Hello,

We run a chain of hair salons and have our own repair team. Washing ties up a stylist with every client, so we want an automatic hair wash and massage bed. The client lies face up while the machine washes and rinses the hair and massages back, arms, hips and calves. We need 600 a year.

Clients weigh up to 150 kg: allow 1,500 N on the couch, 400 N on the calf supports and 100 N on the head rest. Somebody will also sit on the very end of the leg part, and that must neither break nor tip the bed. The back massage should cover at least 700 mm. The leg part must adjust by 150 mm while the client lies there. The side they sit down over should be no higher than 830 mm. Reckon on ten clients a day, 20 minutes each, 300 days a year.

Each place is 2.3 m long with a client in the bed. Beds arrive through 900 mm doors and may weigh 200 kg. We provide 230 V on a 10 A fuse (stay within 1,900 W), cold and hot water at 3 bar on G1/2 unions, and a floor gully for a 40 mm drain hose. We want at least 4 l/min at 38 °C. Our water is hard. IP21, EN 60335 and backflow protection to EN 1717 apply. Client and attendant must each be able to stop everything at once.

Our technicians work in the salon with hand tools. They should reach any motor, pump or wearing part within an hour, without breaking a glued joint. We can pay about €5,500 a bed.

The builder makes spa and clinic furniture. He has turning, milling, laser cutting, folding, tube bending, welding, coating, joinery and upholstery in house, and buys in castings, gears, electronics, rubber and every common kind of plastic moulding.

Regards,
Head of salon equipment

# The design

## What the salon asks of the machine

- **Heat:** 4 l/min at 38 °C from 15 °C cold water takes 0.067 kg/s × 4.19 × 23 = 6.4 kW. The socket gives 1.9 kW.
- **Leg part:** 1,500 N on its tip, run out, is the worst case for strength and for tipping.
- **Duty:** 200 minutes a day for 300 days is 1,000 hours a year.
- **Price:** at 600 a year, large steel moulds and extra powered axes must earn their place.

## Main choices

| Question | Chosen | Weighed against it |
|---|---|---|
| Hot water | The salon's hot supply; a 15 l, 1,200 W tank keeps it at heat | A flow heater needs over three times the permitted power |
| Washing | Arch of 9 nozzles swinging 120°, plus 5 fixed ones under the nape | Fixed nozzles every 15° over the same swing: 258 jets. At the same jet speed they drink 31 l/min |
| Back massage | One roller carriage, 700 mm travel | Fixed kneading heads, each reaching 160 mm: five are needed for 700 mm, each with its motor |
| Roller depth | Straight track | A 60 mm lift fits under 830 mm, but adds a motor and guides. Price decides |
| Large covers | Vacuum-formed sheet | Injection tools this size run into six figures: €100,000 over one year's 600 beds is €167 each |

Water works stand in a stainless tray under the basin and tank. Electrics stand in a second tray at the foot, behind a splash wall.

## Washing a head without touching it

Fourteen nozzles with three 0.5 mm jets each make 42 jets, 8.2 mm² in all. The pump's 5 l/min leaves them at 10 m/s, which takes about 0.8 bar. Each nozzle has a knurled head and comes out by hand for descaling.

The arch is 16 × 3 mm stainless tube. Opposite nozzles on its legs stand 222 mm apart, so a head 165 mm wide has 28 mm on each side. It hangs on one hollow stub, so no second bearing has to line up across a formed plastic basin. The stub takes its water between two lip seals.

The arch weighs an estimated 0.85 kg, so its weight asks at most 0.85 × 9.81 × 0.185 = 1.5 N m. The worm gearmotor gives 2.5 N m, which leaves 1 N m for the three shaft seals, and its clutch slips at 3 N m: 16 N at the crown, besides the arch's own weight.

## Rollers under a lying client

The couch board has a window for the rollers. A coated canvas sling, clamped round it with 18 M5 bolts, carries the client and shuts the mechanism in. The roller centres sweep 700 + 100 = 800 mm.

- **Travel:** 15 kg rests on the rollers. Even with drag equal to that weight, plus the 4° slope, the carriage needs about 165 N. A 20-tooth module 1.5 pinion gives 330 N at 5 N m.
- **Kneading:** hubs slanted by 12° swing the rollers 102 × sin 12° = 21 mm to each side. 147 N at 21 mm, plus the 3 mm offset, is 3.5 N m; the motor gives 6 N m.
- **Tapping:** 600 strokes a minute is 36 million a year, so the eccentric shaft runs in ball bearings.

The side pads hang on air bellows and close from 458 to 308 mm apart. Twin air cells squeeze the calves.

## The seat nobody should sit on

Two 28 mm S355 rods carry the leg part. With 1,500 N on the tip, run out, the lever to the front bush is 475 mm. Bending is 1,500 × 475 / 2 / 2,155 mm³ = 165 MPa. The unit's own weight adds about 12, against the 345 MPa of S355 at this thickness. With the load 100 mm off the middle, one rod of 25 mm would see about 340 MPa; at 28 mm it sees 340 × (25 / 28)³ = 242 MPa, and the bushes still fit the 40 mm guide tubes between the beams.

Rear castors 168 mm nearer the head than the foot posts would let the bed tip: the load would lie 681 mm beyond them and ask 1,020 N m. So they stand under the posts, in line with two screw feet under the last cross tube. That leaves 513 mm and 770 N m, and the dry bed holds an estimated 930 N m about the feet. With the feet up and the castors' wheels turned inward, 27 mm short of that line, the load asks 810 N m and the bed holds about 880.

For adjustment, 560 N of legs and leg unit, 325 mm beyond the front bush, loads the bushes with 3.0 kN in all. At friction 0.2 that is 600 N, plus 40 N for the slope. The actuator pulls 210 mm to one side of the middle, though, and 85 mm below the rods, which skews them. The front and rear bushes, 150 mm apart, carry 1,773 and 1,213 N of weight. Pulling in with 750 N adds 750 × 85 / 150 = 425 N to each, and 750 × 210 / 150 = 1,050 N sideways. That asks at least 0.2 × (√(2,198² + 1,050²) + √(1,638² + 1,050²)) + 40 = 916 N, so 750 N would be too weak. More force also skews harder: at 1,500 N the bushes carry 6.3 kN, and stick from a friction of 0.23. The self-locking actuator therefore gives 1,500 N over 180 mm, at 4 mm/s, and the bushes are of acetal filled with PTFE: even at friction 0.15 they ask 0.15 × 6,300 + 40 = 985 N. The force is to be tested with legs on the unit. Bellows on hook-and-loop tape close the gap behind the leg unit, and a sensing edge, pushed onto a screwed rail, reverses it.

## Materials and processes at 600 a year

| Pieces | Material | Process and what it asks |
|---|---|---|
| Frame, 40 × 40 × 3; rail beams 5 thick | S235 | Sawn, welded, coated. The thick wall takes M5 threads for the rails |
| Wet tray, bottle rack and guard | Stainless 304 | Laser, fold; one thickness per piece |
| Dry tray, rails, brackets | S235 | Laser, fold, zinc |
| Chassis, leg tray, yoke, rods | S355 | Laser, fold or sawn |
| Shafts, slant hubs, pinions | C45 | Turned or ground bar; pinions hobbed |
| Basin, side shells, lower cover | ABS, 3 to 3.5 mm | Vacuum formed; walls lean, corners are round |
| Hood | Clear PC | Vacuum formed |
| Leg shell | PP | Rotation moulded: a closed hollow in one piece |
| Arch, nape bow | Stainless 304 | Bent tube, welded bosses |
| Swivel, manifold, nozzles | Brass | Turned or sawn bar, drilled |
| Racks, wheels, roller cores, bushes | Acetal; filled with PTFE for the slide's bushes | Cut from bar; runs without grease |
| Couch board, kerb, side boards | Plywood | Routed |
| Pads and trims | Skinned foam | Moulded with draft |
| Neck seal, head pad | Silicone | Compression moulded |

Motors, pumps, valves, tank, mixer, supply, castors, hinges and screen are bought.

## Leads, hoses and stopping

The carriage's leads run in an energy chain of 48 mm bend radius. Two control boards share a vented cover. With every motor at its peak they draw 23.3 A of the supply's 25 A. The attendant's button and the client's hand-held switch lie in series; either drops the relays of both boards. The pump runs only with the hood shut and a head on the rest. The main water hoses have a 10 mm bore; the pads' air hoses climb beyond the splash wall.

## Building it and opening it again

Frame first, then both trays, built up on the bench and slid in. Leg slide, carriage, basin and spray tower follow, then covers, couch and hood.

For service the cushions lift off their hook-and-loop tape and the air cells are unscrewed. With the leg part run out, and the leads of the stop button and sensing edge unplugged, eight screws free the couch board, 606 mm wide, which rises between trims 610 mm apart. The carriage, unplugged and unscrewed from the beams, then lifts out with its rails. Behind each side shell a 600 × 240 mm window opens onto tank, air pump and hoses; the spray pump stands just ahead of it, within arm's reach. The dosing pumps are reached from the head end, with the lower and front covers off.

## Check against the brief

| Target | Verdict |
|---|---|
| 1,500 / 400 / 100 N | Couch beams met: with all of it on one side, one edge beam alone would see 1,500 × 976 / 4 / 4,760 mm³ = 77 MPa of 235. Couch board, sling, calf supports and head rest to be tested |
| Sitting on the leg end | Rods and tipping met by calculation: 177 of 345 MPa, or about 240 in one rod if the load sits 100 mm off the middle; 770 of 930 N m with the feet screwed down. With them up, 810 of about 880 is too close for an estimated weight: tipping isn't shown there, and a label must ask for the feet to be down before use. The 6 mm leg tray sees 1,500 × 266 / 2,784 mm³ = 143 MPa of 355. The plastic leg shell is to be tested |
| Massage over 700 mm | Met: 800 mm |
| Leg adjustment 150 mm | Met by calculation: stroke 180 mm, and 1,500 N where the slide asks 985 N; to be tested with a client's legs on it |
| Side below 830 mm | Met: 742 mm |
| Ten clients a day | To be tested, the tapping links above all |
| Place 2.3 m long | Met by the bed itself with the leg part run out and the hood shut (2.06 m) or upright (2.23 m). Missed if the hood is then swung right back: it sweeps about 400 mm behind the head end, 2.44 m in all. It needs a stop at upright. At the hinges, a push of 50 N on the hood's far edge would put 17 N m on the basin's 3.5 mm wall, so the stop's place and the wall's stiffening have to be worked out. A tall client's feet may reach beyond the leg part; to be tested |
| 900 mm door | Met: 773 mm |
| 200 kg | Estimate 170 to 177 kg; to be weighed |
| 230 V, 1,900 W, 10 A | 10 A met: it allows 2,300 W. 1,900 W not shown: with every motor at its peak, 1,200 + 23.3 × 24 = 1,760 W leaves 140 W for the supply's losses, and a heater 5% over its rating takes 60 W of that. The supply must then be 88% efficient, or the wash board must hold the heater off at such peaks; to be tested. A 1,500 W heater would warm the tank faster, but take 2,060 W plus those losses |
| G1/2, 3 bar, 40 mm drain | Met on connections: G1/2 inlet valves, 40 mm trap outlet; pressure to be tested |
| 4 l/min at 38 °C | 5 l/min by pump rating; to be tested. It depends on the salon's hot supply, whose temperature and flow we still have to ask for |
| Hard water | Nozzles unscrew by hand; scaling to be tested |
| IP21, EN 60335 | To be tested |
| EN 1717 | To be tested and agreed with the water company: double check valves, no break tank. If it refuses them, one must go in ahead of the spray pump |
| Two stops | Met: either drops both boards' relays, and with them every motor, pump and valve and the heater's contactor |
| Any wearing part, one hour, no glue broken | Missed for the hood seals, which are stuck on. Clip-in profiles must hold them; one that fits the 5 mm gap under the hood, and passes its hinges, has to be worked out. The leather, and the bellows before the leg slide's bushes, peel off hook-and-loop tape; the head pad's moulded lips spring off its bar, and the sensing edge off its rail. Times to be tested |
| €5,500 | Not costed: bought parts and shop hours must be priced before release. Formed covers, a sawn-tube frame and the missing lift axis serve it |

Other trade-offs: the rollers cannot adapt their depth. 458 mm between the pads may be tight for a 150 kg client; that stays open until one has tried it, and pads and cells may have to be thinner. The basin's side rim gives an estimated 3.8 mm under 100 N. The chassis reaches an estimated 270 of 355 MPa if the whole 1,500 N lands on the rollers.

## Open points

The model that follows still lacks these changes:

- **Due before the first delivery:** hood stop, hood seals held without glue, label asking for the screw feet to be down before use.

design.py (build123d, millimetres) builds the pieces and their assembly, and ends with product, the parts list, where each made piece names the folder of its shop programs. Its other words: bodies: what moves as one, the first standing still; joins: how the copies of a body hold; joints: a tree, each at 0 in the pose drawn; stops: copies that meet at the end of a range; loops: pins that close a linkage; couples: gears, screws, belts and cables; cables: drawn only; order: each copy with the way it comes from, and how far; show: about six seconds of the product at work; slings: cloth or cord fast to two bodies; carries: the load of its use; yearly: how many are made in a year; spec: the ratings, loads, sizes and flows of such a product; drives: what moves each axis; tools: tool points with their payload. Part 1 of 6:

FILE: design.py
import math
from collections import namedtuple
from functools import cache

from build123d import *


# ================================================================ sizes of the outside
LENGTH, WIDTH, HEIGHT = 1866, 770, 920
SKIRT_Z = 100  # lower edge of the side shells
WALL_Y, BOARD_T = 310, 12  # inner face and thickness of the side boards
SHELL_Y, SHELL_T = WALL_Y + BOARD_T, 3.5
SHELL_DEPTH = WIDTH / 2 - SHELL_Y
SHELL_NOSE, SHELL_CORNER, NOSE_R, NOSE_SUNK = 258, 30, 205, 138  # the nose is an arc, struck from that far inside the rim
ARCH_LINE = [(200, 505), (385, 570), (598, 645), (752, 680), (912, 702), (1075, 709), (1207, 701), (1342, 676), (1437, 640), (1517, 581), (1584, 487), (1631, 358), (1654, 219), (1658, 100), (1657, 40)]
SHELL_EDGE = [(-8, -0.5), (3, 0.2), (15, 1), (27, 2), (37, 4), (45, 8), (51, 15), (56, 23), (60, 31), (63, 41)]  # depth, and how far the arch is drawn in there
LIGHT_X, LIGHT_R, LIGHT_W, LIGHT_DEEP = 1036, 340, 13, 5
SCOOP_TOP, SCOOP_LEAN, SCOOP_W, SCOOP_DEEP = (622, 485), 12, 72, 15
KNOB_AT, KNOB_D, KNOB_H = (613, 441), 62, 14
EMBLEM_AT, EMBLEM_D, EMBLEM_T = (752, 588), 68, 1.5
TRIM_Y, TRIM_H, TRIM_FROM = (305, 342, 360), 34, 490  # inner edge, crest, outer edge; the couch board lifts out between the trims

SLOPE = 4  # the couch falls toward the feet
DECK = Location((560, 0, 605), (0, SLOPE, 0))  # top of the beams at the neck; couch, rails and carriage are placed from here

RIM_Z, FLARE_Z, FLOOR_Z, BASIN_T = 742, 690, 440, 3.5
FALL_X, FALL_ANGLE = 420, 2
FALL = Location((FALL_X, 0, FLOOR_Z), (0, -FALL_ANGLE, 0)) * Pos(-FALL_X, 0, -FLOOR_Z)  # the floor falls to the waste, and all that stands on it or hangs under it leans with it
BASIN_WIDEST, BASIN_FACET, BASIN_CORNER, BASIN_FLOOR_R = 405, 66, 70, 25
NECK_U = -33  # the neck wall stands square to the couch
NECK_FOOT = (DECK * Pos(NECK_U, 0, 0)).position
BASIN_ROWS = [(z, tip, half, NECK_FOOT.X + (z - NECK_FOOT.Z) * math.tan(math.radians(SLOPE))) for z, tip, half in ((FLOOR_Z, 56, 292), (FLARE_Z, 28, 316), (RIM_Z, 10, 332))]  # height, tip, half width, neck wall
RIM_FRONT, RIM_W, RIM_R = 2, 18, 8  # the wall rolls out into a flange, which is narrower at the hinges
NECK_R, NECK_Z, NECK_OPENING, NECK_SEAL_R, NECK_SEAL_W = 115, 752, 142, 130, 40
HOOD_END, HOOD_HALF, HOOD_BAND, HOOD_LEAN, HOOD_T, HOOD_GAP, HOOD_OPEN = 338, 346, 45, 5, 3.6, 5, 90
CHIN_Z, CHIN_T, CHIN_R, CHIN_WIDEST, CHIN_LONG = 317, 3, 25, 350, 350
CHIN_ROWS = [(CHIN_Z, 66, 304), (620, 18, 320)]  # height, tip, half width
SEAM = Location((40, 0, 468), (0, -17, 0))  # the rim of the lower cover rises toward the couch
BEAD_R, BEAD_TO = 3, 215  # the bead along that rim
SCREEN_AT, SCREEN, TONGUE = (407, -272, 760), (105, 185, 15), (150, 92)  # the stand reaches out under the screen as a round tongue

LEG_W, LEG_Z, LEG_T, LEG_EDGE = 500, 485, 5, 16
LEG_LINE = [(1614, LEG_Z), (1609, 548), (1577, 604), (1551, 662), (1568, 720), (1620, 759), (1700, 778), (1780, 778), (1836, 757), (1860, 706), (1865, 630), (1856, LEG_Z)]
CHANNEL_Y, CHANNEL_W, CHANNEL_Z, CHANNEL_R = 111, 166, 585, 40

COUCH_FROM, COUCH_TO, COUCH_W, COUCH_H, COUCH_R = -6, 975, 456, 45, 18
CUSHION, CUSHION_U = (360, 320, 18), 200
PAD, PAD_Y, PAD_US, PAD_SEAM = (282, 60, 95), 259, (416, 702), (22, 2)  # the seam lies that far under the top, and steps in by so much
WING, SHORT_WING = (270, 60, 72), 170

# ================================================================ sizes of the inside
TUBE, TUBE_WALL, BEAM_WALL, TUBE_R = 40, 3, 5, 2  # the radius is that of the inner corners
CASTOR_H, CASTOR_XS, FRAME_Y = 82, (430, 1530), WALL_Y - TUBE / 2  # the rear castors stand under the foot posts
FOOT_Y, FOOT = 160, (60, 31, 80)  # two feet under the last cross tube give 930 N m against the 770 of 1500 N on the tip of the extended leg unit; base, height, stud
BASE_Z, BASE_TOP, FRAME_FROM = CASTOR_H + TUBE / 2, CASTOR_H + TUBE, 266
BEAM_Y, BEAM_FROM, BEAM_TO, EDGE_BEAM_TO = 210, -15, 1001, 972
CROSS_US = (BEAM_FROM + TUBE / 2, BEAM_TO - TUBE / 2)
POST_TOPS = [(DECK * Pos(u, 0, -2 * TUBE)).position for u in CROSS_US]
HEAD_X, FOOT_X = (p.X for p in POST_TOPS)
CROSS_XS = (FRAME_FROM + TUBE / 2, 880, 972, FOOT_X)
BASIN_PLATE, ARM_Y, ARM_FROM, BASIN_BOLT_XS, HANGER_X = (325, 528, 5), 100, 205, (255, 412), 225
NECK_POST_Y, NECK_POST_W, NOTCH_POST_W = 165, 40, 54  # a post on each side of the notch and one under it hold the neck wall
NECK_STRIP_W, NOTCH_STRIP_W, POST_FOOT_W = 50, 2, -74  # heights above the beams: the middles of their strips, and their lower ends
ARM_TOP = FLOOR_Z - BASIN_PLATE[2]
ARM_Z = ARM_TOP - TUBE / 2
WALL_BOLT_ZS = (200, 420)
BLOCK, BLOCKS_AT, SILL_BLOCK_XS = (40, 50), [(850, 615), (1120, 635), (1395, 574)], (450, 1470)  # the upper blocks are screwed from above the couch board, the lower ones from beneath
SHEET_T, PLATE_T, COVER_T, STOUT_T = 2, 3, 1.2, 5
GASKET_T, GASKET_GAP = 2, 1.6  # every flat gasket is squeezed by a fifth
TRAY_Z, TRAY_Y, TRAY_LIP, SPLASH_Z, TRAY_SPLIT, TRAY_SCREW_Y = BASE_TOP + PLATE_T, 264, 20, 335, 950, 240
COVER_SCREW_Y, HATCH = 200, (220, 150)
BREAKER_AT, COVER_EARTH_AT, CALF_PORT_Z, FOOT_COVER_TOP = (45, 255), (120, 235), 300, 455
VENTS_AT, VENT, VENT_PITCH, VENT_COUNT = (-100, 190), (70, 5), 14, 12

DECK_T, DECK_W, DECK_SINK, DECK_CORNERS, WINDOW, WINDOW_R = 15, 606, 11.3, (20, 70), (900, 224), 30
DECK_SCREW_US = (110, 280, 559, 900)
KERB_W, KERB_SIDE, KERB_T, SLING_T, SLING_RISE, SLING_LEAN = 22, 36, 25, 1, 29, 35  # the sling is slack enough to lie on the rollers, and is taut before it meets the carriage
LEATHER_T = 1
RIDGE, RIDGE_H, RIDGE_LEAN = (910, 232), KERB_T + SLING_RISE + SLING_T + LEATHER_T - COUCH_H, 60  # the cover rises over the sling
MIDDLE, TRAVEL = 493, 700  # the carriage stands in the middle of its run
RAIL_L, RAIL_H, RAIL_FOOT, RAIL_LIP, RAIL_Y = 932, 62, 38, 20, BEAM_Y - TUBE / 2
RAIL_SCREWS, RAIL_SCREW_W, RACK_SCREWS = (-427, -135, 135, 427), -12, (-440, -220, 0, 220, 440)
MODULE, PINION_TEETH, BACKLASH, RACK, RACK_Y, RACK_L = 1.5, 20, 0.2, 15, 162.5, 920
PITCH_R = MODULE * PINION_TEETH / 2
WHEEL_R = PITCH_R + RACK - MODULE
AXLE_U, AXLE_W = 85, SHEET_T - RAIL_H + WHEEL_R
SHAFT_D, SHAFT_HALF, PIN_D, PIN_Y, MOTOR_PIN_Y = 12, 183, 4, 151, 98
WHEEL_Y, WHEEL_W, WHEEL_BOSS, BAND_D = 171, 12, 4.5, 4
CHASSIS_U, CHASSIS_Y, CHASSIS_FLOOR, CHASSIS_TOP, CHASSIS_T, CHASSIS_BEND = 112, 140, -146, -6, 5, 10
BOLT_CIRCLE, FLANGE_D, EYE_D, HOUSING_L = 40, 50, 24, 11  # the three-hole flange of gearmotors and bearing housings
SMALL_BEARING, BIG_BEARING = (12, 17.1, 28, 8), (25, 32, 47, 12)  # 6001 and 6005: bore, inner ring, outside, width
KNEAD_W, KNEAD_Y, KNEAD_OFF, SLANT, KNEAD_FEET = -72, 50, 3, 12, (44, 24)
COLLAR_D, COLLAR_L, HUB_PIN_OUT, ARM_HUB_D, ARM_CIRCLE, ARM_EYE, ARM_T = 32, 14, 13, 66, 56, 42, 5
ROLLER_U, ROLLER_W, ROLLER_D, ROLLER_L, CORE_D, TAIL = 50, 102, 60, 26, 40, 46  # the rollers rise to 8 above the unloaded couch, and to about 25 above it under the user
TAP_U, TAP_HALF, TAP_THROW, TAP_CHEEK, BALL_D, BALL_L = 80, 44, 2, 30, 13, 18
PULLEY_TEETH, BELT_PITCH, BELT_W, BELT_CENTRES, BELT_LEAN = (60, 15), 3, 9, 68, 23
TAP_MOTOR_Y, TAP_MOTOR_SCREWS, TAP_FOOT_SCREWS, MOTOR_FOOT_SCREWS = 21, 29, (18, 50), (28, 66)
JUNCTION, JUNCTION_U, JUNCTION_PITCH, JUNCTION_SPIGOT = (46, 28, 36), -70, 60, 20
CHAIN_D, CHAIN_R, CHAIN_W, CHAIN_SPARE, TROUGH_US, TROUGH_Y = 16, 48, -92, 20, (380, 820), (150, 200)  # the energy chain's upper run lies at CHAIN_W
SHORT_PIN, LONG_PIN, STOP_PIN = 20, 28, 36

ARCH_X, ARCH_Z, ARCH_Y, ARCH_R, ARCH_TUBE, ARCH_WALL = FALL_X, 710, 130, 185, 16, 3  # it turns about the middle of the head; the nozzles pass a large head at 25 and more
ARCH_CORNER, ARCH_STRAIGHT, ARCH_TAIL, ARCH_POSE, ARCH_SWING = 48, 32, 16, 15, (15, 135)  # the straights lie between crown and corners; the free leg ends ARCH_TAIL from the axis
STUB_HUB, STUB_HUB_L, STUB_SUNK, SEAL, SEAL_HOUSING_L = 28, 23, 5, (18, 30, 7), 14
TOWER, TOWER_WALL, TOWER_Y, TOWER_FOOT, TOWER_SCREWS, PASSAGE_D = (60, 100), 2, -208, (92, 112, 12), (76, 84), 25
BASIN_FLOOR = FLOOR_Z + BASIN_T
ON_GASKET = BASIN_FLOOR + GASKET_GAP
TOWER_Z = ON_GASKET + TOWER_FOOT[2]
SWIVEL_L, SWIVEL_SEAL, ARCH_BEARING, PILOT_L, BACKING_T = 54, (15, 24, 7), (15, 19.2, 28, 7), 2, 3.5  # 6902
ARCH_MOTOR, ARCH_SLEEVE = (48, 32, 11, 31, 62, 17, 18.1, 32), (18, 8)  # its hollow shaft, and how far that stands out behind
PASSAGE_YS = (-187, -231)  # under the swivel and under the motor
CROWN_STEP, LEG_NOZZLES = 15, (28, 52)  # three nozzles on the crown, one on each straight, and two on each leg for the temples and round the ears
NOZZLE_D, NOZZLE_H, NOZZLE_THREAD, NOZZLE_TAIL = 10, 6, (6, 0.75), 8
JET_D, JET_CIRCLE, JET_SPLAY = 0.5, 3.6, 12  # 5 l/min leave the 42 jets at 10 m/s, which takes 0.8 bar; however a nozzle is turned, its jets land on the head
BOSS_D, BOSS_H, BOSS_SPIGOT, NOZZLE_RING, NOZZLE_RECESS = 11, 5, 8, (5, 1), (6.6, 1.4)  # the recess squeezes the ring by a fifth
NAPE_X, NAPE_D, NAPE_H, NAPE_THREAD, NAPE_TAIL, NAPE_FLAT = 468, 38, 105, (20, 1.5), 22, 9
BOW_R, BOW_SPAN, BOW_TAIL, BOW_STEP, BOW_LEAN = 160, 44, 12, 19, 9  # the bow curves round the nape; its nozzles lean in turn toward the neck and the back of the head
DRAIN_X, DRAIN_D, SUMP, OVERFLOW_AT, OVERFLOW_D = 165, 44, (156, 84, 8), (165, 160), 25  # the sump's mouth, floor and depth
REST_X, REST_Z, REST_L, REST_W, REST_PAD_T = BASIN_BOLT_XS[1], 615, 35, 110, 10
HINGE_Y, HINGE_L, HINGE_T, HINGE_BARREL, HINGE_PIN_D, HINGE_SPLIT, HINGE_PITCH, HINGE_SINK, STRIP_T = 33, 60, 7, 16, 8, 37.2, 36, 12.8, 10
REED, REED_ANGLE = (28, 14, 7), 75  # the hood's switch lies that far round the far side of the rim

SLIDE, ROD_D, ROD_Y, ROD_W, BUSH_L, BUSH_FLANGE = 180, 28, BEAM_Y + TUBE, -TUBE / 2, 30, 4
GUIDE_L, GUIDE_BORE, YOKE, YOKE_R = 180, 32, (578, 78, 12), 20
BUSH_SCREW_D, BUSH_SCREW_L, BUSH_GROOVE_W = 4, 5, 5  # a set screw, flush with the guide tube, stands in a groove round each bush
BELLOWS_L, PLEATS, PLEAT_DEEP, PLEAT_T = 30, 11, 15, 0.6  # closed; it opens to 210
EDGE, EDGE_U, EDGE_LEAD_AT = (460, 20, 24), 988, (565, 245)  # the sensing edge on the couch's end
EDGE_RAIL, EDGE_SCREW_YS = (440, 8, 14, 3, 8), (-160, 0, 160)  # the rail under it: length, widths of neck and head, heights of neck and whole
ACTUATOR_Y, ACTUATOR_W, ACTUATOR_US, LUG = -BEAM_Y, -105, (720, 1068), (36, 6, 10)  # the lugs' length and thickness, and their reach beyond the eye
LEG_TRAY_W, LEG_TRAY_T, LEG_TRAY_TO, LEG_SCREW_XS, LEG_SCREW_Y, CALF_PORT_X = 464, 6, 1830, (1648, 1730, 1810), 205, 1665
CELL_T, CELL_X, LINER_T, LINER_Z, LINER_X, LINER_TOP = 13, 1716, 6, 5, (1586, 1846), 768
PAD_PLATE, PAD_PLATE_Y, PAD_CELL, PAD_PORT_U = (236, 120, 4), 279, (220, 27, 72), -95  # the bellows swell by 75, so the pads close from 458 to 308
CELL_FLAP, FLAP_PITCH = (120, 2, 20), 90
STOP_AT, CUP_D, CUP_H, CUP_WALL = (205, -259), 50, 44, 5
HAND_STOP_AT, HAND_STOP = (520, -180), (90, 30, 26)  # where it lies until the user takes it; its grip

BOX_X, BOX_Y, BOX_H, BOX_EAR = (1010, 1490), (-115, 215), 78, 18
PCB, PCB_XS, PCB_Y, PCB_HOLES, STANDOFF_H = (220, 110, 2), (1125, 1355), 147, (208, 60), 20
PCB_PORTS = {"bridge 1": (-96, 6), "bridge 2": (-72, 6), "out 1": (-53, 5), "out 2": (-37, 5), "out 3": (-22, 4), "out 4": (-9, 4), "out 5": (6, 4), "out 6": (23, 4),
             "level": (37, 3), "in 1": (47, 4), "in 2": (59, 4), "in 3": (72, 4), "stop": (85, 4), "screen": (100, 5)}  # plugs along the outer edge: place, diameter of the lead
PCB_INNER = {"supply": (-73, 6), "coil": (0, 4), "link": (70, 4)}  # plugs along the inner edge
PCB_Z = BASE_TOP + STANDOFF_H
PLUG_Z = PCB_Z + PCB[2] + 5
MANIFOLD, MANIFOLD_PORTS = (30, 130, 40), {"sensor": -42, "shampoo": -24, "conditioner": -6, "arch": 16, "nape": 42}
BOTTLE_X, BOTTLE_Y, BOTTLE_D, BOTTLE_H = 335, 45, 70, 130
TANK_D, TANK_L = 240, 460
SMALL_GROMMET, GLAND_D = (12, 8, 16), 20  # its hole, its bore, its flange; M20
RIVET_NUTS = {4: (6, 9, 11, 5), 5: (7, 10, 13, 6), 6: (9, 12, 15, 7), 8: (11, 14, 18, 9), 12: (16, 19, 26, 13)}  # countersunk: hole, head, length, length of the thread

COARSE = {3: 0.5, 4: 0.7, 5: 0.8, 6: 1, 8: 1.25, 12: 1.75}
CLEAR = {3: 3.4, 4: 4.5, 5: 5.5, 6: 6.6, 8: 9}
UP = (Align.CENTER, Align.CENTER, Align.MIN)
DOWN = (Align.CENTER, Align.CENTER, Align.MAX)
X, Y, Z = Vector(1, 0, 0), Vector(0, 1, 0), Vector(0, 0, 1)
SIDES = (-1, 1)

# ================================================================ features that many pieces share
Bore = namedtuple("Bore", "at along d depth pitch blind sink", defaults=(0, False, 0))  # a drilled hole: tapped if it has a pitch, countersunk to sink


def facing(at, z, x=None):
    """The place at a point whose Z looks along z."""
    return Plane(Vector(at), x_dir=x, z_dir=z).location


def tapped(at, along, d, depth, blind=False):
    return Bore(at, along, d, depth, COARSE[d], blind)


def nut_seat(at, along, d, wall):
    """The hole for a rivet nut, whose head lies flush."""
    return Bore(at, along, RIVET_NUTS[d][0], wall, sink=RIVET_NUTS[d][1])


def drill(bores):
    for bore in bores:
        with Locations(facing(bore.at, bore.along)):
            Cylinder(bore.d / 2, bore.depth, align=UP, mode=Mode.SUBTRACT)
            if bore.blind:
                Cylinder((bore.d - bore.pitch) / 2, bore.depth + 2 * bore.pitch, align=UP, mode=Mode.SUBTRACT)
            if bore.sink:
                Cone(bore.sink / 2, bore.d / 2, (bore.sink - bore.d) / 2, align=UP, mode=Mode.SUBTRACT)


def corners(length, width, centre=(0, 0)):
    return [(centre[0] + a * length / 2, centre[1] + b * width / 2) for a in SIDES for b in SIDES]


def ring_of(diameter, count=3, first=0):
    return [(diameter / 2 * math.cos(math.radians(first + 360 * k / count)), diameter / 2 * math.sin(math.radians(first + 360 * k / count))) for k in range(count)]


def turned(profile):
    """The half section of a round piece, from (diameter, z) corners."""
    with BuildSketch(Plane.XZ) as half:
        Polygon(*[(d / 2, z) for d, z in profile], align=None)
    return half.sketch


def groove(z, width, root, outside):
    return turned([(root, z), (outside + 2, z), (outside + 2, z + width), (root, z + width)])


def folded(plane, points, t, radius=None):
    """The section of a sheet that is bent at each inner point of its middle line."""
    line, radius = [Vector(*p) for p in points], radius or t
    ways = [(b - a).normalized() for a, b in zip(line, line[1:])]
    lefts = [Z.cross(w) for w in ways]
    mitres = [lefts[0], *((a + b) / (1 + a.dot(b)) for a, b in zip(lefts, lefts[1:])), lefts[-1]]
    with BuildSketch() as section:
        Polygon(*[p - m * t / 2 for p, m in zip(line, mitres)], *[p + m * t / 2 for p, m in zip(line, mitres)][::-1], align=None)
        for k in range(1, len(line) - 1):
            inward = mitres[k] * math.copysign(t / 2, ways[k - 1].cross(ways[k]).Z)
            fillet(section.vertices().sort_by_distance(line[k] + inward)[0], radius)
            fillet(section.vertices().sort_by_distance(line[k] - inward)[0], radius + t)
    return plane * section.sketch


def rod(at, along, d, length, mode=Mode.ADD):
    with Locations(facing(at, along)):
        Cylinder(d / 2, length, align=UP, mode=mode)


def barb(at, along, d, length=20):
    """A hose tail."""
    with Locations(facing(at, along)):
        Cylinder(d / 2, length, align=UP)
        Cylinder(0.35 * d, length, align=UP, mode=Mode.SUBTRACT)


def on_floor(x, y, z, d, depth):
    """A hole that rises square to the basin's floor."""
    return Bore((FALL * Pos(x, y, z)).position, Plane(FALL).z_dir, d, depth)


def between(a, b, z):
    """The row at height z on the straight line through two rows."""
    return tuple(p + (q - p) * (z - a[0]) / (b[0] - a[0]) for p, q in zip(a, b))


# ================================================================ side shells, boards, trims and lights
def arch_points(inset, count=30):
    """Points at even steps along the side's arch, drawn in by inset."""
    line = Edge.make_spline([Vector(*p) for p in ARCH_LINE])
    return [line.position_at(k / (count - 1)) + line.tangent_at(k / (count - 1)).cross(Z) * inset for k in range(count)]


def shell_section(k, wall):
    """The shell's outline at row k of SHELL_EDGE; with a wall, that of the room inside."""
    before, (depth, inset), after = SHELL_EDGE[max(k - 1, 0)], SHELL_EDGE[k], SHELL_EDGE[min(k + 1, len(SHELL_EDGE) - 1)]
    slope, drop = (after[1] - before[1]) / (after[0] - before[0]), wall * k / (len(SHELL_EDGE) - 1)
    line = Edge.make_spline(arch_points(inset + wall * math.hypot(1, slope) - drop * slope))
    nose = SHELL_NOSE + math.sqrt(NOSE_R**2 - NOSE_SUNK**2) - math.sqrt((NOSE_R - wall) ** 2 - (NOSE_SUNK + depth - drop) ** 2)
    corner, start = SHELL_CORNER - wall, 0.1
    for _ in range(6):  # where the corner's arc meets the arch
        centre = line.position_at(start) + line.tangent_at(start).cross(Z) * corner
        start += (nose + corner - centre.X) / line.length / line.tangent_at(start).X
    with BuildSketch(Plane.XY.offset(depth - drop)) as section:
        with BuildLine():
            top = Spline([line.position_at(start + (1 - start) * n / 29) for n in range(30)])
            RadiusArc((nose, centre.Y), top @ 0, corner)
            Polyline(top @ 1, ((top @ 1).X, 0), (nose, 0), (nose, centre.Y))
        make_face()
    return section.sketch


def hollow_profile(place, middle, floor, mouth, deep, lip, foot, wall):
    """A hollow in the shell's face, seen across, with rounded lips and feet; with a wall, the same on the inside."""
    face, grow = SHELL_DEPTH - wall, wall * math.tan(math.atan2(deep, (mouth - floor) / 2) / 2)
    half = [(floor / 2 + grow, face - deep), (mouth / 2 + grow, face), (mouth / 2 + lip + 2, face), (mouth / 2 + lip + 2, face + 5)]
    with BuildSketch() as profile:
        Polygon(*[(middle + u, v) for u, v in half], *[(middle - u, v) for u, v in half[::-1]], align=None)
        fillet(profile.vertices().group_by(Axis.Y)[1].sort_by(Axis.X)[1:3], lip - wall)
        fillet(profile.vertices().group_by(Axis.Y)[0], foot + wall)
        Rectangle(LENGTH, HEIGHT, align=Align.MIN, mode=Mode.INTERSECT)
    return place * Plane.XZ.location * profile.sketch


@cache
def shell_body(wall):
    """The right shell, solid and untrimmed; with a wall, the room inside. X along the bed, Y up, Z outward."""
    light, scoop = Location((LIGHT_X, SKIRT_Z)), Location(SCOOP_TOP, -SCOOP_LEAN)
    with BuildPart() as body:
        loft([shell_section(k, wall) for k in range(len(SHELL_EDGE))])
        revolve(hollow_profile(light, LIGHT_R, LIGHT_W + 5, LIGHT_W + 17, LIGHT_DEEP, 12, 6, wall), Axis(light.position, Z), mode=Mode.SUBTRACT)  # bed of the light strip
        half = hollow_profile(scoop, 0, SCOOP_W, SCOOP_W + 36, SCOOP_DEEP, 20, 8, wall)
        revolve(half, Axis(scoop.position, Z), 180, mode=Mode.SUBTRACT)  # scoop round the knob
        extrude(half + half.rotate(Axis(scoop.position, Z), 180), amount=SCOOP_TOP[1] - 40, dir=(-Y).rotate(Axis.Z, -SCOOP_LEAN), mode=Mode.SUBTRACT)
    return body.part


LIGHT_HOLE = (LIGHT_X + LIGHT_R * math.cos(math.radians(15)), SKIRT_Z + LIGHT_R * math.sin(math.radians(15)))
SHELL_HOLES = [Bore((*KNOB_AT, SHELL_DEPTH - SCOOP_DEEP), -Z, 16.5, SHELL_T + 1), Bore((*LIGHT_HOLE, SHELL_DEPTH - LIGHT_DEEP), -Z, 8, SHELL_T + 1)]  # the mixer's spindle and the light's lead


@cache
def shell_blank():
    with BuildPart() as shell:
        add(shell_body(0))
        add(shell_body(SHELL_T), mode=Mode.SUBTRACT)
        with Locations((SHELL_NOSE + 2, SKIRT_Z, 0.3)):  # the rim stands just off the side board
            Box(LENGTH, HEIGHT, WIDTH, align=Align.MIN, mode=Mode.INTERSECT)
    return shell.part


def make_right_shell():
    with BuildPart() as shell:
        add(shell_blank())
        drill(SHELL_HOLES)
    return shell.part


LEFT_SHELL_HOLES = [bore._replace(at=(-bore.at[0], *bore.at[1:])) for bore in SHELL_HOLES[1:]]


def make_left_shell():
    with BuildPart() as shell:
        add(mirror(shell_blank(), Plane.YZ, mode=Mode.PRIVATE))
        drill(LEFT_SHELL_HOLES)
    return shell.part


MIXER_SCREWS = [(KNOB_AT[0] + x, KNOB_AT[1] + z) for x, z in ring_of(68, 2, 60)]
WALL_BOLTS = [(x, z) for x in (HEAD_X, FOOT_X) for z in WALL_BOLT_ZS]
SIDE_BOARD_HOLES = {CLEAR[6]: WALL_BOLTS, 4.5: BLOCKS_AT, 3: MIXER_SCREWS, 16: [KNOB_AT, LIGHT_HOLE]}
SERVICE_WINDOW, SERVICE_AT = (600, 240), (990, 280)  # tank, pumps and hoses are reached through it once the shell is off


def make_side_board():
    with BuildPart() as board:
        with BuildSketch():
            with BuildLine():
                top = Spline(arch_points(1))
                Polyline(top @ 1, ((top @ 1).X, 0), ((top @ 0).X, 0), top @ 0)
            make_face()
            with Locations((HEAD_X - TUBE / 2, SKIRT_Z)):
                Rectangle(LENGTH, HEIGHT, align=Align.MIN, mode=Mode.INTERSECT)
            for d, places in SIDE_BOARD_HOLES.items():
                with Locations(places):
                    Circle(d / 2, mode=Mode.SUBTRACT)
            with Locations(SERVICE_AT):
                RectangleRounded(*SERVICE_WINDOW, 30, mode=Mode.SUBTRACT)
        extrude(amount=BOARD_T)
    return board.part


BLOCK_L, SILL_SCREW = SHELL_DEPTH - SHELL_T, 35
BLOCK_HOLES = [Bore((0, 0, 0), Z, 3, 26), Bore((0, -BLOCK[1] / 2, SILL_SCREW), Y, 3, 29.5)]


def make_shell_block():  # bonded into the shell
    with BuildPart() as block:
        Box(*BLOCK, BLOCK_L, align=UP)
        drill(BLOCK_HOLES)
    return block.part


def make_shell_tab():  # welded to the base rail, under a lower block
    with BuildPart() as tab:
        with BuildSketch():
            with Locations((0, -BOARD_T - SILL_SCREW)):
                Rectangle(BLOCK[0], BOARD_T + SILL_SCREW + 10, align=(Align.CENTER, Align.MIN))
            Circle(CLEAR[4] / 2, mode=Mode.SUBTRACT)
        extrude(amount=PLATE_T)
    return tab.part


@cache
def make_right_trim():
    line = Edge.make_spline(arch_points(-0.5))
    steps = [k / 400 for k in range(401)]
    first = next(s for s in steps if line.position_at(s).X >= TRIM_FROM)
    last = next(s for s in steps if line.position_at(s).Y <= SKIRT_Z + 6)
    inner, crest, outer = (y - TRIM_Y[1] for y in TRIM_Y)
    with BuildPart() as trim:
        for k in range(41):  # the nose swells over the first four sections
            s = first + (last - first) * k / 40
            high, wide = TRIM_H * (0.3 + 0.7 * math.sin(min(k, 4) * math.pi / 8)), inner * min(1, 0.2 + k * k / 11)
            with BuildSketch(Plane(line.position_at(s) + line.tangent_at(s).cross(Z) * 1.5, x_dir=Z, z_dir=-line.tangent_at(s))):
                with BuildLine():
                    Line((wide, 0), (outer, 0))
                    Bezier((outer, 0), (outer, 0.7 * high), (0.8 * outer, high), (crest, high))
                    Bezier((crest, high), (0.8 * wide, high), (wide, 0.7 * high), (wide, 0))
                make_face()
        loft()
    return trim.part


def make_left_trim():
    with BuildPart() as trim:
        add(mirror(make_right_trim(), Plane.YZ, mode=Mode.PRIVATE))
    return trim.part


def make_light_arch():
    with BuildPart() as strip:
        with BuildSketch(Plane.XZ) as section:
            with Locations((LIGHT_R, 0)):
                Rectangle(LIGHT_W, LIGHT_DEEP + 1, align=(Align.CENTER, Align.MIN))
            fillet(section.vertices().group_by(Axis.Y)[-1], 3)
        revolve(axis=Axis.Z, revolution_arc=180)
    return strip.part


def make_emblem():
    with BuildPart() as emblem:
        with BuildSketch():
            Circle(EMBLEM_D / 2)
            Circle(EMBLEM_D / 2 - 10, mode=Mode.SUBTRACT)
        extrude(amount=EMBLEM_T)
    return emblem.part


KNOB_FACE_D, KNOB_FACE_T, SPINDLE_D, KNOB_SET = KNOB_D - 6, 2, 10, (13, 6)  # the set screw's head, from the axis and from the back
KNOB_PROFILE = [(SPINDLE_D + 1, 0), (KNOB_D - 1, 0), (KNOB_D, 0.5), (KNOB_D, KNOB_H - 1.5), (KNOB_D - 3, KNOB_H), (KNOB_FACE_D + 0.2, KNOB_H), (KNOB_FACE_D + 0.2, KNOB_H - KNOB_FACE_T), (SPINDLE_D + 0.1, KNOB_H - KNOB_FACE_T), (SPINDLE_D + 0.1, 0.5)]
KNOB_HOLES = [Bore((0, -KNOB_D / 2, KNOB_SET[1]), Y, 4.5, KNOB_D / 2 - KNOB_SET[0] - 2), tapped((0, -KNOB_SET[0] - 2, KNOB_SET[1]), Y, 4, KNOB_SET[0] - 2)]


def make_knob():
    with BuildPart() as knob:
        revolve(turned(KNOB_PROFILE), Axis.Z)
        drill(KNOB_HOLES)
    return knob.part


def make_knob_face():
    with BuildPart() as face:
        Cylinder(KNOB_FACE_D / 2, KNOB_FACE_T, align=UP)
    return face.part


# ================================================================ basin, hood and lower cover
def basin_plan(z, tip, half, end, corner, facet=BASIN_FACET, widest=BASIN_WIDEST):
    """A plan of the basin: a flat at the tip, quarter ellipses, straight sides and the neck wall."""
    with BuildSketch(Plane.XY.offset(z)) as plan:
        with BuildLine():
            for s in SIDES:
                Bezier((tip, s * facet), (tip, s * half), (widest, s * half), weights=(1, math.sqrt(0.5), 1))
                Line((widest, s * half), (end - corner, s * half))
                RadiusArc((end - corner, s * half), (end, s * (half - corner)), s * corner)
            Line((tip, -facet), (tip, facet))
            Line((end, corner - half), (end, half - corner))
        make_face()
    return plan.sketch


def rim_plan(z, shrink=1):
    """The flange's outline; shrink shortens it along the bed."""
    _, _, half, end = BASIN_ROWS[-1]
    return basin_plan(z, RIM_FRONT * shrink, half + RIM_W, (end + RIM_W) * shrink, BASIN_CORNER + RIM_W, widest=BASIN_WIDEST * shrink)


@cache
def basin_body(wall):
    floor, flare, rim = BASIN_ROWS
    rows = [(between(floor, flare, FLOOR_Z - 20), wall), (flare, 1.03 * wall), (between(flare, rim, RIM_Z + 6), 1.06 * wall)]
    (mouth, bottom, deep), flange = SUMP, RIM_Z - BASIN_T + wall
    with BuildPart() as body:
        loft([basin_plan(z, tip + t, half - t, end - wall, BASIN_CORNER - wall) for (z, tip, half, end), t in rows], ruled=True)
        split(bisect_by=Plane(FALL).offset(FLOOR_Z + wall))
        fillet(body.faces().sort_by(Axis.Z)[0].edges(), BASIN_FLOOR_R - wall)
        with Locations(FALL * Pos(DRAIN_X, 0, FLOOR_Z + wall)):  # the waste lies sunk in this sump
            Cone((bottom - wall / 4) / 2, (mouth - wall / 4) / 2, deep, align=DOWN)
        with Locations(((rim[1] + rim[3]) / 2, 0, flange)):
            Box(rim[3] - rim[1] + 4 * RIM_W, 2 * rim[2] + 4 * RIM_W, 15, align=UP)
        fillet(body.faces().filter_by(Plane.XY).sort_by(Axis.Z)[0].inner_wires()[0].edges(), RIM_R - BASIN_T + wall)
    return body.part


BASIN_DOWN = Vector(BASIN_ROWS[1][1] - BASIN_ROWS[2][1], 0, FLARE_Z - RIM_Z).normalized()  # down the flat at the basin's tip
HOOD_UP = Vector(HOOD_LEAN, 0, HOOD_BAND).normalized()  # up the flat at the shut hood's tip
BASIN_OUT, HOOD_OUT = Y.cross(BASIN_DOWN), HOOD_UP.cross(Y)
HOOD_SHUT = Location((0, 0, RIM_Z + HOOD_GAP))
RIM_TIP, HOOD_TIP = Vector(BASIN_ROWS[2][1], 0, RIM_Z) + BASIN_OUT * (STRIP_T + HINGE_BARREL / 2), HOOD_SHUT.position + HOOD_OUT * HINGE_BARREL / 2
HINGE_PIN = RIM_TIP + BASIN_DOWN * ((HOOD_TIP - RIM_TIP).dot(HOOD_OUT) / BASIN_DOWN.dot(HOOD_OUT))  # half a barrel off the hood's flat and the basin's pad
HOOD_SWUNG = Location(HINGE_PIN, (0, -HOOD_OPEN, 0)) * Location(-HINGE_PIN)
FIXED_LEAF, MOVING_LEAF = facing(HINGE_PIN, BASIN_OUT, BASIN_DOWN), facing(HINGE_PIN, HOOD_OUT, HOOD_UP)
LEAF_HOLES = [(HINGE_PITCH / 2, s * HINGE_Y + r * HINGE_PITCH / 2) for s in SIDES for r in SIDES]
BASIN_BOLTS = [(x, s * ARM_Y) for x in BASIN_BOLT_XS for s in SIDES]
TOWER_BOLTS, PLATE_EARTH = corners(*TOWER_SCREWS, (ARCH_X, TOWER_Y)), (ARM_FROM + BASIN_PLATE[0] - 10, 50)
FLOOR_HOLES = {CLEAR[8]: BASIN_BOLTS, CLEAR[5]: TOWER_BOLTS, PASSAGE_D: [(ARCH_X, y) for y in PASSAGE_YS], NAPE_THREAD[0] + 0.5: [(NAPE_X, 0)]}


def leaf_holes(leaf, out):
    return [Bore((leaf * Pos(x, y, -HINGE_BARREL / 2)).position, -out, CLEAR[6], 6) for x, y in LEAF_HOLES]


BASIN_HOLES = ([on_floor(x, y, FLOOR_Z, d, BASIN_T + 1) for d, places in FLOOR_HOLES.items() for x, y in places] + leaf_holes(FIXED_LEAF * Pos(0, 0, -STRIP_T), BASIN_OUT)
               + [on_floor(*OVERFLOW_AT, FLOOR_Z, OVERFLOW_D, BASIN_T + 1), on_floor(DRAIN_X, 0, FLOOR_Z - SUMP[2], DRAIN_D, BASIN_T + 1)])
HOOD_HOLES = leaf_holes(HOOD_SHUT.inverse() * MOVING_LEAF, HOOD_OUT)


def make_basin():
    with BuildPart() as basin:
        add(basin_body(0))
        add(basin_body(BASIN_T), mode=Mode.SUBTRACT)
        extrude(rim_plan(0), amount=RIM_Z + 1, dir=Z, mode=Mode.INTERSECT)
        rod((BASIN_WIDEST + 80, 0, NECK_Z), X, 2 * NECK_R, 80, Mode.SUBTRACT)  # neck notch
        drill(BASIN_HOLES)
    return basin.part


def make_basin_plate():  # spreads the loads of basin, tower and head rest over the floor, and earths them
    with BuildPart() as plate:
        with BuildSketch():
            with Locations((ARM_FROM, 0)):
                RectangleRounded(*BASIN_PLATE[:2], 12, align=(Align.MIN, Align.CENTER))
            for d, places in FLOOR_HOLES.items():
                with Locations(places):  # cable and hose touch only the basin's smaller hole
                    Circle(d / 2 + 5 * (d == PASSAGE_D), mode=Mode.SUBTRACT)
            with Locations((NAPE_X, NAPE_FLAT + 0.2)):  # this flat keeps the rose from turning
                Rectangle(NAPE_THREAD[0], 3, align=(Align.CENTER, Align.MIN))
            with Locations((DRAIN_X, 0)):
                Circle(SUMP[0] / 2 + 2, mode=Mode.SUBTRACT)
            with Locations(PLATE_EARTH):
                Circle(CLEAR[4] / 2, mode=Mode.SUBTRACT)
        extrude(amount=BASIN_PLATE[2])
    return plate.part


def on_wall(low, high, z):
    """The place at height z on the far wall between two rows, at REED_ANGLE: Z outward, X along the rim."""
    c, s = math.cos(math.radians(REED_ANGLE)), math.sin(math.radians(REED_ANGLE))
    point = lambda z, tip, half, *_: Vector(BASIN_WIDEST - (BASIN_WIDEST - tip) * c, BASIN_FACET + (half - BASIN_FACET) * s, z)
    row = between(low, high, z)
    along = Vector((BASIN_WIDEST - row[1]) * s, (row[2] - BASIN_FACET) * c, 0)
    return facing(point(*row), (point(*high) - point(*low)).cross(along), along)


NECK_WALL = between(*BASIN_ROWS[:2], NECK_Z)[3] - BASIN_T / 2
NECK_ARC, NECK_ROLL, NECK_WEB = 162, 14, 14  # the seal ends under the flange


def make_neck_seal():
    """A padded roll on a web that straddles the notch. Z along the neck, Y up."""
    inner = NECK_OPENING / 2
    with BuildPart() as seal:
        with BuildSketch(Plane.XZ.rotated((0, 0, -90 - NECK_ARC / 2))) as section:
            with Locations((inner + NECK_ROLL / 2, 0)):
                SlotOverall(NECK_SEAL_W, NECK_ROLL, rotation=90)
            with Locations(((inner + NECK_SEAL_R) / 2, 0)):
                RectangleRounded(NECK_SEAL_R - inner, NECK_WEB, 4)
            with Locations((NECK_R, 0)):
                Rectangle(NECK_R, BASIN_T - 1.5, align=(Align.MIN, Align.CENTER), mode=Mode.SUBTRACT)  # its lips spring apart on the wall
        revolve(axis=Axis.Z, revolution_arc=NECK_ARC)
    return seal.part


def hood_band(wall, *heights):
    """Plans of the hood's lower band, drawn in by wall."""
    return [basin_plan(z, wall + HOOD_LEAN * z / HOOD_BAND, HOOD_HALF - wall - HOOD_LEAN * z / HOOD_BAND, BASIN_WIDEST + 60, 30) for z in heights]


@cache
def hood_body(wall):
    """The shut hood, solid and untrimmed; with a wall, the room inside."""
    inset = HOOD_LEAN + wall
    rise = HEIGHT - RIM_Z - HOOD_GAP - HOOD_BAND + 2 - wall
    with BuildPart() as body:
        loft(hood_band(wall, -9, HOOD_BAND), ruled=True)
        rows = [(math.sin(math.radians(a)), math.cos(math.radians(a))) for a in (0, 8, 18, 30, 42, 54, 66, 76, 85)]
        loft([basin_plan(HOOD_BAND + rise * up, BASIN_WIDEST - (BASIN_WIDEST - inset) * f, (HOOD_HALF - inset) * f, BASIN_WIDEST + 60 * f, 30 * f, BASIN_FACET * f) for up, f in rows])
    return body.part


def make_hood():
    with BuildPart() as hood:
        add(hood_body(0))
        add(hood_body(HOOD_T), mode=Mode.SUBTRACT)
        with Locations((HOOD_END, 0, 0)):
            Box(WIDTH, WIDTH, WIDTH, align=(Align.MAX, Align.CENTER, Align.MIN), mode=Mode.INTERSECT)
        drill(HOOD_HOLES)
    return hood.part


FACE_T, BROW, ARCH_SLOT = 1.5, (124, 50), (38, 56)  # width and height of the opening for the forehead, and of those for the arch


def make_face_seal():  # a soft clear curtain closes the hood's end and lies round the forehead
    end = Plane.YZ.offset(HOOD_END)
    with BuildPart() as seal:
        extrude(section(hood_body(0), end, mode=Mode.PRIVATE), amount=FACE_T, dir=X)
        split(bisect_by=Plane.XY)
        with BuildSketch(end):
            Ellipse(BROW[0] / 2, BROW[1])
            with Locations([(s * (ARCH_Y - 3), 0) for s in SIDES]):
                SlotOverall(2 * ARCH_SLOT[1], ARCH_SLOT[0], rotation=90)
            with Locations((TONGUE_AT[1], 0)):  # it straddles the screen's stand
                RectangleRounded(TONGUE[1] + 2, 2 * (SCREEN_AT[2] - RIM_Z - HOOD_GAP - 2), 3)
        extrude(amount=FACE_T, mode=Mode.SUBTRACT)
    return seal.part


HOOD_SEAL, SEAL_TAIL = (10, 7), 4  # the shut hood squeezes it to HOOD_GAP in the middle of the flange, where it still lies if the shells are 4 out


def make_hood_seal():  # a hollow strip that sticks to the hood's edge and inside, and leads the water over the rim's roll; drawn solid
    wide, high = HOOD_SEAL
    with BuildPart() as seal:
        extrude(hood_band(0, 0)[0], amount=-high, dir=Z)
        loft(hood_band(HOOD_T, 0, SEAL_TAIL), ruled=True)
        extrude(hood_band(wide, 0)[0], amount=high, both=True, mode=Mode.SUBTRACT)
        split(bisect_by=Plane.YZ.offset(HOOD_END), keep=Keep.BOTTOM)
    return seal.part


def hinge_leaf(side, low, high):
    """A leaf of the torque hinge, its back on z = 0; its barrel reaches from low to high along the pin."""
    inner = HINGE_BARREL / 2 + 0.3
    with BuildPart() as leaf:
        with Locations((side * (HINGE_L / 2 + inner) / 2, 0, HINGE_T / 2)):
            Box(HINGE_L / 2 - inner, HINGE_L, HINGE_T)
        fillet(leaf.edges().filter_by(Axis.Z).sort_by(lambda e: side * e.center().X)[-2:], 3)
        chamfer(leaf.faces().sort_by(Axis.Z)[-1].edges().sort_by(lambda e: side * e.center().X)[1:], 0.6)
        with Locations((side * (inner + 0.1) / 2, (low + high) / 2, HINGE_T / 2)):
            Box(inner + 0.1, high - low, HINGE_T)
        rod((0, low, HINGE_BARREL / 2), Y, HINGE_BARREL, high - low)
        rod((0, low, HINGE_BARREL / 2), Y, HINGE_PIN_D + 0.04, high - low, Mode.SUBTRACT)
        with Locations([(side * HINGE_PITCH / 2, s * HINGE_PITCH / 2, HINGE_T) for s in SIDES]):
            CounterSinkHole(3.2, HINGE_SINK / 2, counter_sink_angle=90)
    return leaf.part


def make_fixed_leaf():
    return hinge_leaf(-1, -HINGE_L / 2, HINGE_SPLIT - HINGE_L / 2)


def make_moving_leaf():
    return hinge_leaf(1, HINGE_SPLIT - HINGE_L / 2 + 0.2, HINGE_L / 2)


def make_hinge_pin():
    with BuildPart() as pin:
        rod((0, 0.5 - HINGE_L / 2, HINGE_BARREL / 2), Y, HINGE_PIN_D, HINGE_L - 1)
    return pin.part


STRIP, STRIP_EDGE = (18, 2 * HINGE_Y + HINGE_L - 2), 6  # its holes lie that near one edge
STRIP_HOLES = [tapped((0, y, STRIP_T), -Z, 6, STRIP_T) for _, y in LEAF_HOLES]
HINGE_PAD_HOLES = [Bore(bore.at, -Z, CLEAR[6], STRIP_T) for bore in STRIP_HOLES]


def strip(holes):
    with BuildPart() as bar:
        with BuildSketch():
            with Locations((-STRIP_EDGE, 0)):
                RectangleRounded(*STRIP, 4, align=(Align.MIN, Align.CENTER))
        extrude(amount=STRIP_T)
        drill(holes)
    return bar.part


def make_hinge_strip():  # takes the hinge screws inside basin and hood; three more are bonded to the neck wall
    return strip(STRIP_HOLES)


def make_hinge_pad():  # sets the hinges out past the flange
    return strip(HINGE_PAD_HOLES)


NECK_POST_T, NECK_SCREWS, NOTCH_SCREWS = BEAM_FROM - NECK_U - STRIP_T, [(0, y) for _, y in LEAF_HOLES[1::2]], [(y, 0) for _, y in LEAF_HOLES[1:3]]
NECK_POST_HOLES, NOTCH_POST_HOLES = ([Bore((x, y, NECK_POST_T), -Z, CLEAR[6], NECK_POST_T, sink=13.5) for x, y in screws] for screws in (NECK_SCREWS, NOTCH_SCREWS))


def wall_post(width, low, high, holes):
    """Is welded to the deck cross, and screwed to a strip on the neck wall; Y up from the middle of that strip."""
    with BuildPart() as post:
        with BuildSketch() as outline:
            with Locations((0, high)):
                Rectangle(width, high - low, align=(Align.CENTER, Align.MAX))
            fillet(outline.vertices().group_by(Axis.Y)[-1], 10)
        extrude(amount=NECK_POST_T)
        drill(holes)
    return post.part


def make_neck_post():
    return wall_post(NECK_POST_W, POST_FOOT_W - NECK_STRIP_W, STRIP[1] / 2 + 2, NECK_POST_HOLES)


def make_notch_post():
    return wall_post(NOTCH_POST_W, POST_FOOT_W - NOTCH_STRIP_W, 11, NOTCH_POST_HOLES)


@cache
def chin_body(wall):
    """The lower cover, solid and untrimmed, as seen from its sloping rim; with a wall, the room inside."""
    low, high = CHIN_ROWS
    with BuildPart() as upright:
        loft([basin_plan(z, tip + wall, half - wall, 600, 40, widest=CHIN_WIDEST) for z, tip, half in (between(low, high, CHIN_Z - 20), high)], ruled=True)
        split(bisect_by=Plane(FALL).offset(CHIN_Z + wall))
        fillet(upright.faces().sort_by(Axis.Z)[0].edges(), CHIN_R - wall)
    return SEAM.inverse() * upright.part


HANGERS = [(HANGER_X, s * ARM_Y) for s in SIDES]
CHIN_SCREWS = [(FRAME_FROM + 12, s * COVER_SCREW_Y) for s in SIDES]
CHIN_FLOOR = SEAM.inverse() * FALL * Pos(0, 0, CHIN_Z)
CHIN_HOLES = [Bore((CHIN_FLOOR * Pos(x, y)).position, Plane(CHIN_FLOOR).z_dir, d, CHIN_T + 1) for d, places in ((CLEAR[6], HANGERS), (CLEAR[4], CHIN_SCREWS)) for x, y in places]
TRAP_HOLE = Bore((CHIN_FLOOR * Pos(DRAIN_X, 0)).position, Plane(CHIN_FLOOR).z_dir, 84, CHIN_T + 1)  # the trap's bowl is screwed in through it


def make_lower_cover():
    with BuildPart() as cover:
        add(chin_body(0))
        add(chin_body(CHIN_T), mode=Mode.SUBTRACT)
        with Locations((CHIN_LONG, 0, 0)):
            Box(WIDTH, WIDTH, WIDTH, align=(Align.MAX, Align.CENTER, Align.MAX), mode=Mode.INTERSECT)
        drill([*CHIN_HOLES, TRAP_HOLE])
    return cover.part


def make_seam_bead():
    """A half-round strip along the lower cover's rim."""
    with BuildPart(mode=Mode.PRIVATE) as nose:
        add(chin_body(0))
        with Locations((BEAD_TO, 0, -BEAD_R - 0.5)):
            Box(WIDTH, WIDTH, WIDTH, align=(Align.MAX, Align.CENTER, Align.MAX), mode=Mode.INTERSECT)
    rim = Wire(nose.faces().sort_by(Axis.Z)[-1].edges().sort_by(Axis.X)[:-1])
    with BuildPart() as bead:
        with BuildSketch(Plane(rim @ 0, x_dir=Z, z_dir=rim % 0)):
            Circle(BEAD_R)
        sweep(path=rim)
        add(chin_body(0), mode=Mode.SUBTRACT)
    return bead.part


CLIP = (20, 14, 8)  # its base, and its bore


def make_cable_clip():
    length, width, bore = CLIP
    with BuildPart() as clip:
        Box(length, width, 2, align=UP)
        rod((-length / 4, 0, 2 + bore / 2), X, bore + 3, length / 2)
        rod((-length / 4, 0, 2.1 + bore / 2), X, bore, length / 2, Mode.SUBTRACT)
    return clip.part


SCREEN_SCREWS = [(s * 20, -20) for s in SIDES]
SCREEN_HOLES = [tapped((x, y, 0), Z, 4, 7) for x, y in SCREEN_SCREWS]


def make_screen_case():
    with BuildPart() as case:
        with BuildSketch():
            RectangleRounded(*SCREEN[:2], 7)
        extrude(amount=SCREEN[2])
        fillet(case.edges().group_by(Axis.Z)[0], 4)
        with Locations((0, 0, SCREEN[2])):
            Box(SCREEN[0] - 16, SCREEN[1] - 24, 1.5, align=DOWN, mode=Mode.SUBTRACT)
        drill(SCREEN_HOLES)
    return case.part


def make_screen_glass():
    with BuildPart() as glass:
        with Locations((0, 0, SCREEN[2])):
            Box(SCREEN[0] - 16, SCREEN[1] - 24, 1.5, align=DOWN)
    return glass.part


LID_SINK, STAND_L = 11.3, TOWER_FOOT[1] + 50
TONGUE_AT = (ARCH_X - 34, TOWER_Y + TOWER_FOOT[1] / 2 - STAND_L + TONGUE[1] / 2)
STAND_HOLES = [Bore((x, y, SCREEN_AT[2]), -Z, CLEAR[5], STOUT_T, sink=LID_SINK) for x, y in TOWER_BOLTS]

def make_screen_stand():
    """Is screwed on the tower as its lid, and reaches out toward the rim."""
    with BuildPart() as stand:
        with BuildSketch(Plane.XY.offset(SCREEN_AT[2])):
            with Locations((ARCH_X, TOWER_Y + TOWER_FOOT[1] / 2)):
                RectangleRounded(TOWER_FOOT[0], STAND_L, 10, align=(Align.CENTER, Align.MAX))
            with Locations(TONGUE_AT):
                SlotOverall(*TONGUE)
            with Locations([(SCREEN_AT[0] + x, SCREEN_AT[1] + y) for x, y in SCREEN_SCREWS]):
                Circle(CLEAR[4] / 2, mode=Mode.SUBTRACT)
        extrude(amount=-STOUT_T)
        drill(STAND_HOLES)
    return stand.part


# ================================================================ spray arch and what stands in the basin
ARCH = FALL * Location((ARCH_X, 0, ARCH_Z), (0, ARCH_POSE, 0))
FLANGE_HOLES = ring_of(BOLT_CIRCLE, first=180)


def on_arch(angle, radius):
    return (-Z).rotate(Axis.X, angle) * radius


def aimed(angle, radius, lean=0):
    """A place on the middle line of a bend; Z looks to its centre, or leans from there toward the feet."""
    return facing(on_arch(angle, radius), on_arch(angle, -1), X) * Rot(0, lean, 0)


def boss_hole(seat):
    return Bore((seat * Pos(0, 0, ARCH_TUBE / 2 + 0.5)).position, -Plane(seat).z_dir, BOSS_SPIGOT + 0.1, ARCH_WALL + 3.5)


def spray_tube(path, holes):
    with BuildPart() as tube:
        with BuildSketch(Plane(path @ 0, x_dir=X, z_dir=path % 0)):
            Circle(ARCH_TUBE / 2)
            Circle(ARCH_TUBE / 2 - ARCH_WALL, mode=Mode.SUBTRACT)
        sweep(path=path)
        drill(holes)
    return tube.part


ARCH_SPAN = math.degrees(math.asin((ARCH_Y - ARCH_CORNER) / math.hypot(ARCH_R - ARCH_CORNER, ARCH_STRAIGHT)) - math.atan2(ARCH_STRAIGHT, ARCH_R - ARCH_CORNER))  # half the crown
ARCH_LEG, ARCH_END = -(on_arch(ARCH_SPAN, ARCH_R - ARCH_CORNER) + on_arch(ARCH_SPAN + 90, ARCH_STRAIGHT)).Z, Vector(0, ARCH_Y, -ARCH_TAIL)
ARCH_SEATS = ([aimed(CROWN_STEP * k, ARCH_R) for k in (-1, 0, 1)] + [aimed(s * ARCH_SPAN, ARCH_R) * Pos(0, s * ARCH_STRAIGHT / 2) for s in SIDES]
              + [facing((0, s * ARCH_Y, -r), -s * Y, X) for s in SIDES for r in LEG_NOZZLES])
ARCH_HOLES = [boss_hole(seat) for seat in ARCH_SEATS]


def make_arch_tube():
    """A horseshoe round the head. It hangs on one stub, so that no second bearing has to line up with it."""
    with BuildLine() as path:
        for s, end in zip(SIDES, (STUB_SUNK, ARCH_TAIL)):
            leg = Line((0, s * ARCH_Y, -end), (0, s * ARCH_Y, -ARCH_LEG))
            corner = TangentArc(leg @ 1, on_arch(s * ARCH_SPAN, ARCH_R) + on_arch(s * (ARCH_SPAN + 90), ARCH_STRAIGHT), tangent=-Z)
            Line(corner @ 1, on_arch(s * ARCH_SPAN, ARCH_R))
        ThreePointArc(*[on_arch(a, ARCH_R) for a in (-ARCH_SPAN, 0, ARCH_SPAN)])
    return spray_tube(path.wire(), ARCH_HOLES)


BOW_WAYS = [on_arch(s * (BOW_SPAN + 90), 1) for s in SIDES]
BOW_ENDS = [on_arch(s * BOW_SPAN, BOW_R) + way * BOW_TAIL for s, way in zip(SIDES, BOW_WAYS)]
BOW_SEATS = [aimed(BOW_STEP * k, BOW_R, BOW_LEAN * (-1) ** k) for k in range(-2, 3)]
BOW_HOLES = [boss_hole(seat) for seat in (*BOW_SEATS, aimed(0, BOW_R, 180))]  # the last takes the water from the rose


def make_nape_bow():
    """Lies under the nape, from ear to ear. Every jet is aimed inward, so the head itself stops it."""
    with BuildLine() as path:
        ThreePointArc(*[on_arch(a, BOW_R) for a in (-BOW_SPAN, 0, BOW_SPAN)])
        for s, end in zip(SIDES, BOW_ENDS):
            Line(on_arch(s * BOW_SPAN, BOW_R), end)
    return spray_tube(path.wire(), BOW_HOLES)


def nozzle_seat(place, depth, blind=False):
    """The thread for a nozzle, and the recess for its O-ring."""
    at, way = place.position, -Plane(place).z_dir
    return [Bore(at, way, NOZZLE_THREAD[0], depth, NOZZLE_THREAD[1], blind), Bore(at, way, *NOZZLE_RECESS, blind=True, sink=NOZZLE_RECESS[0] + 0.5)]
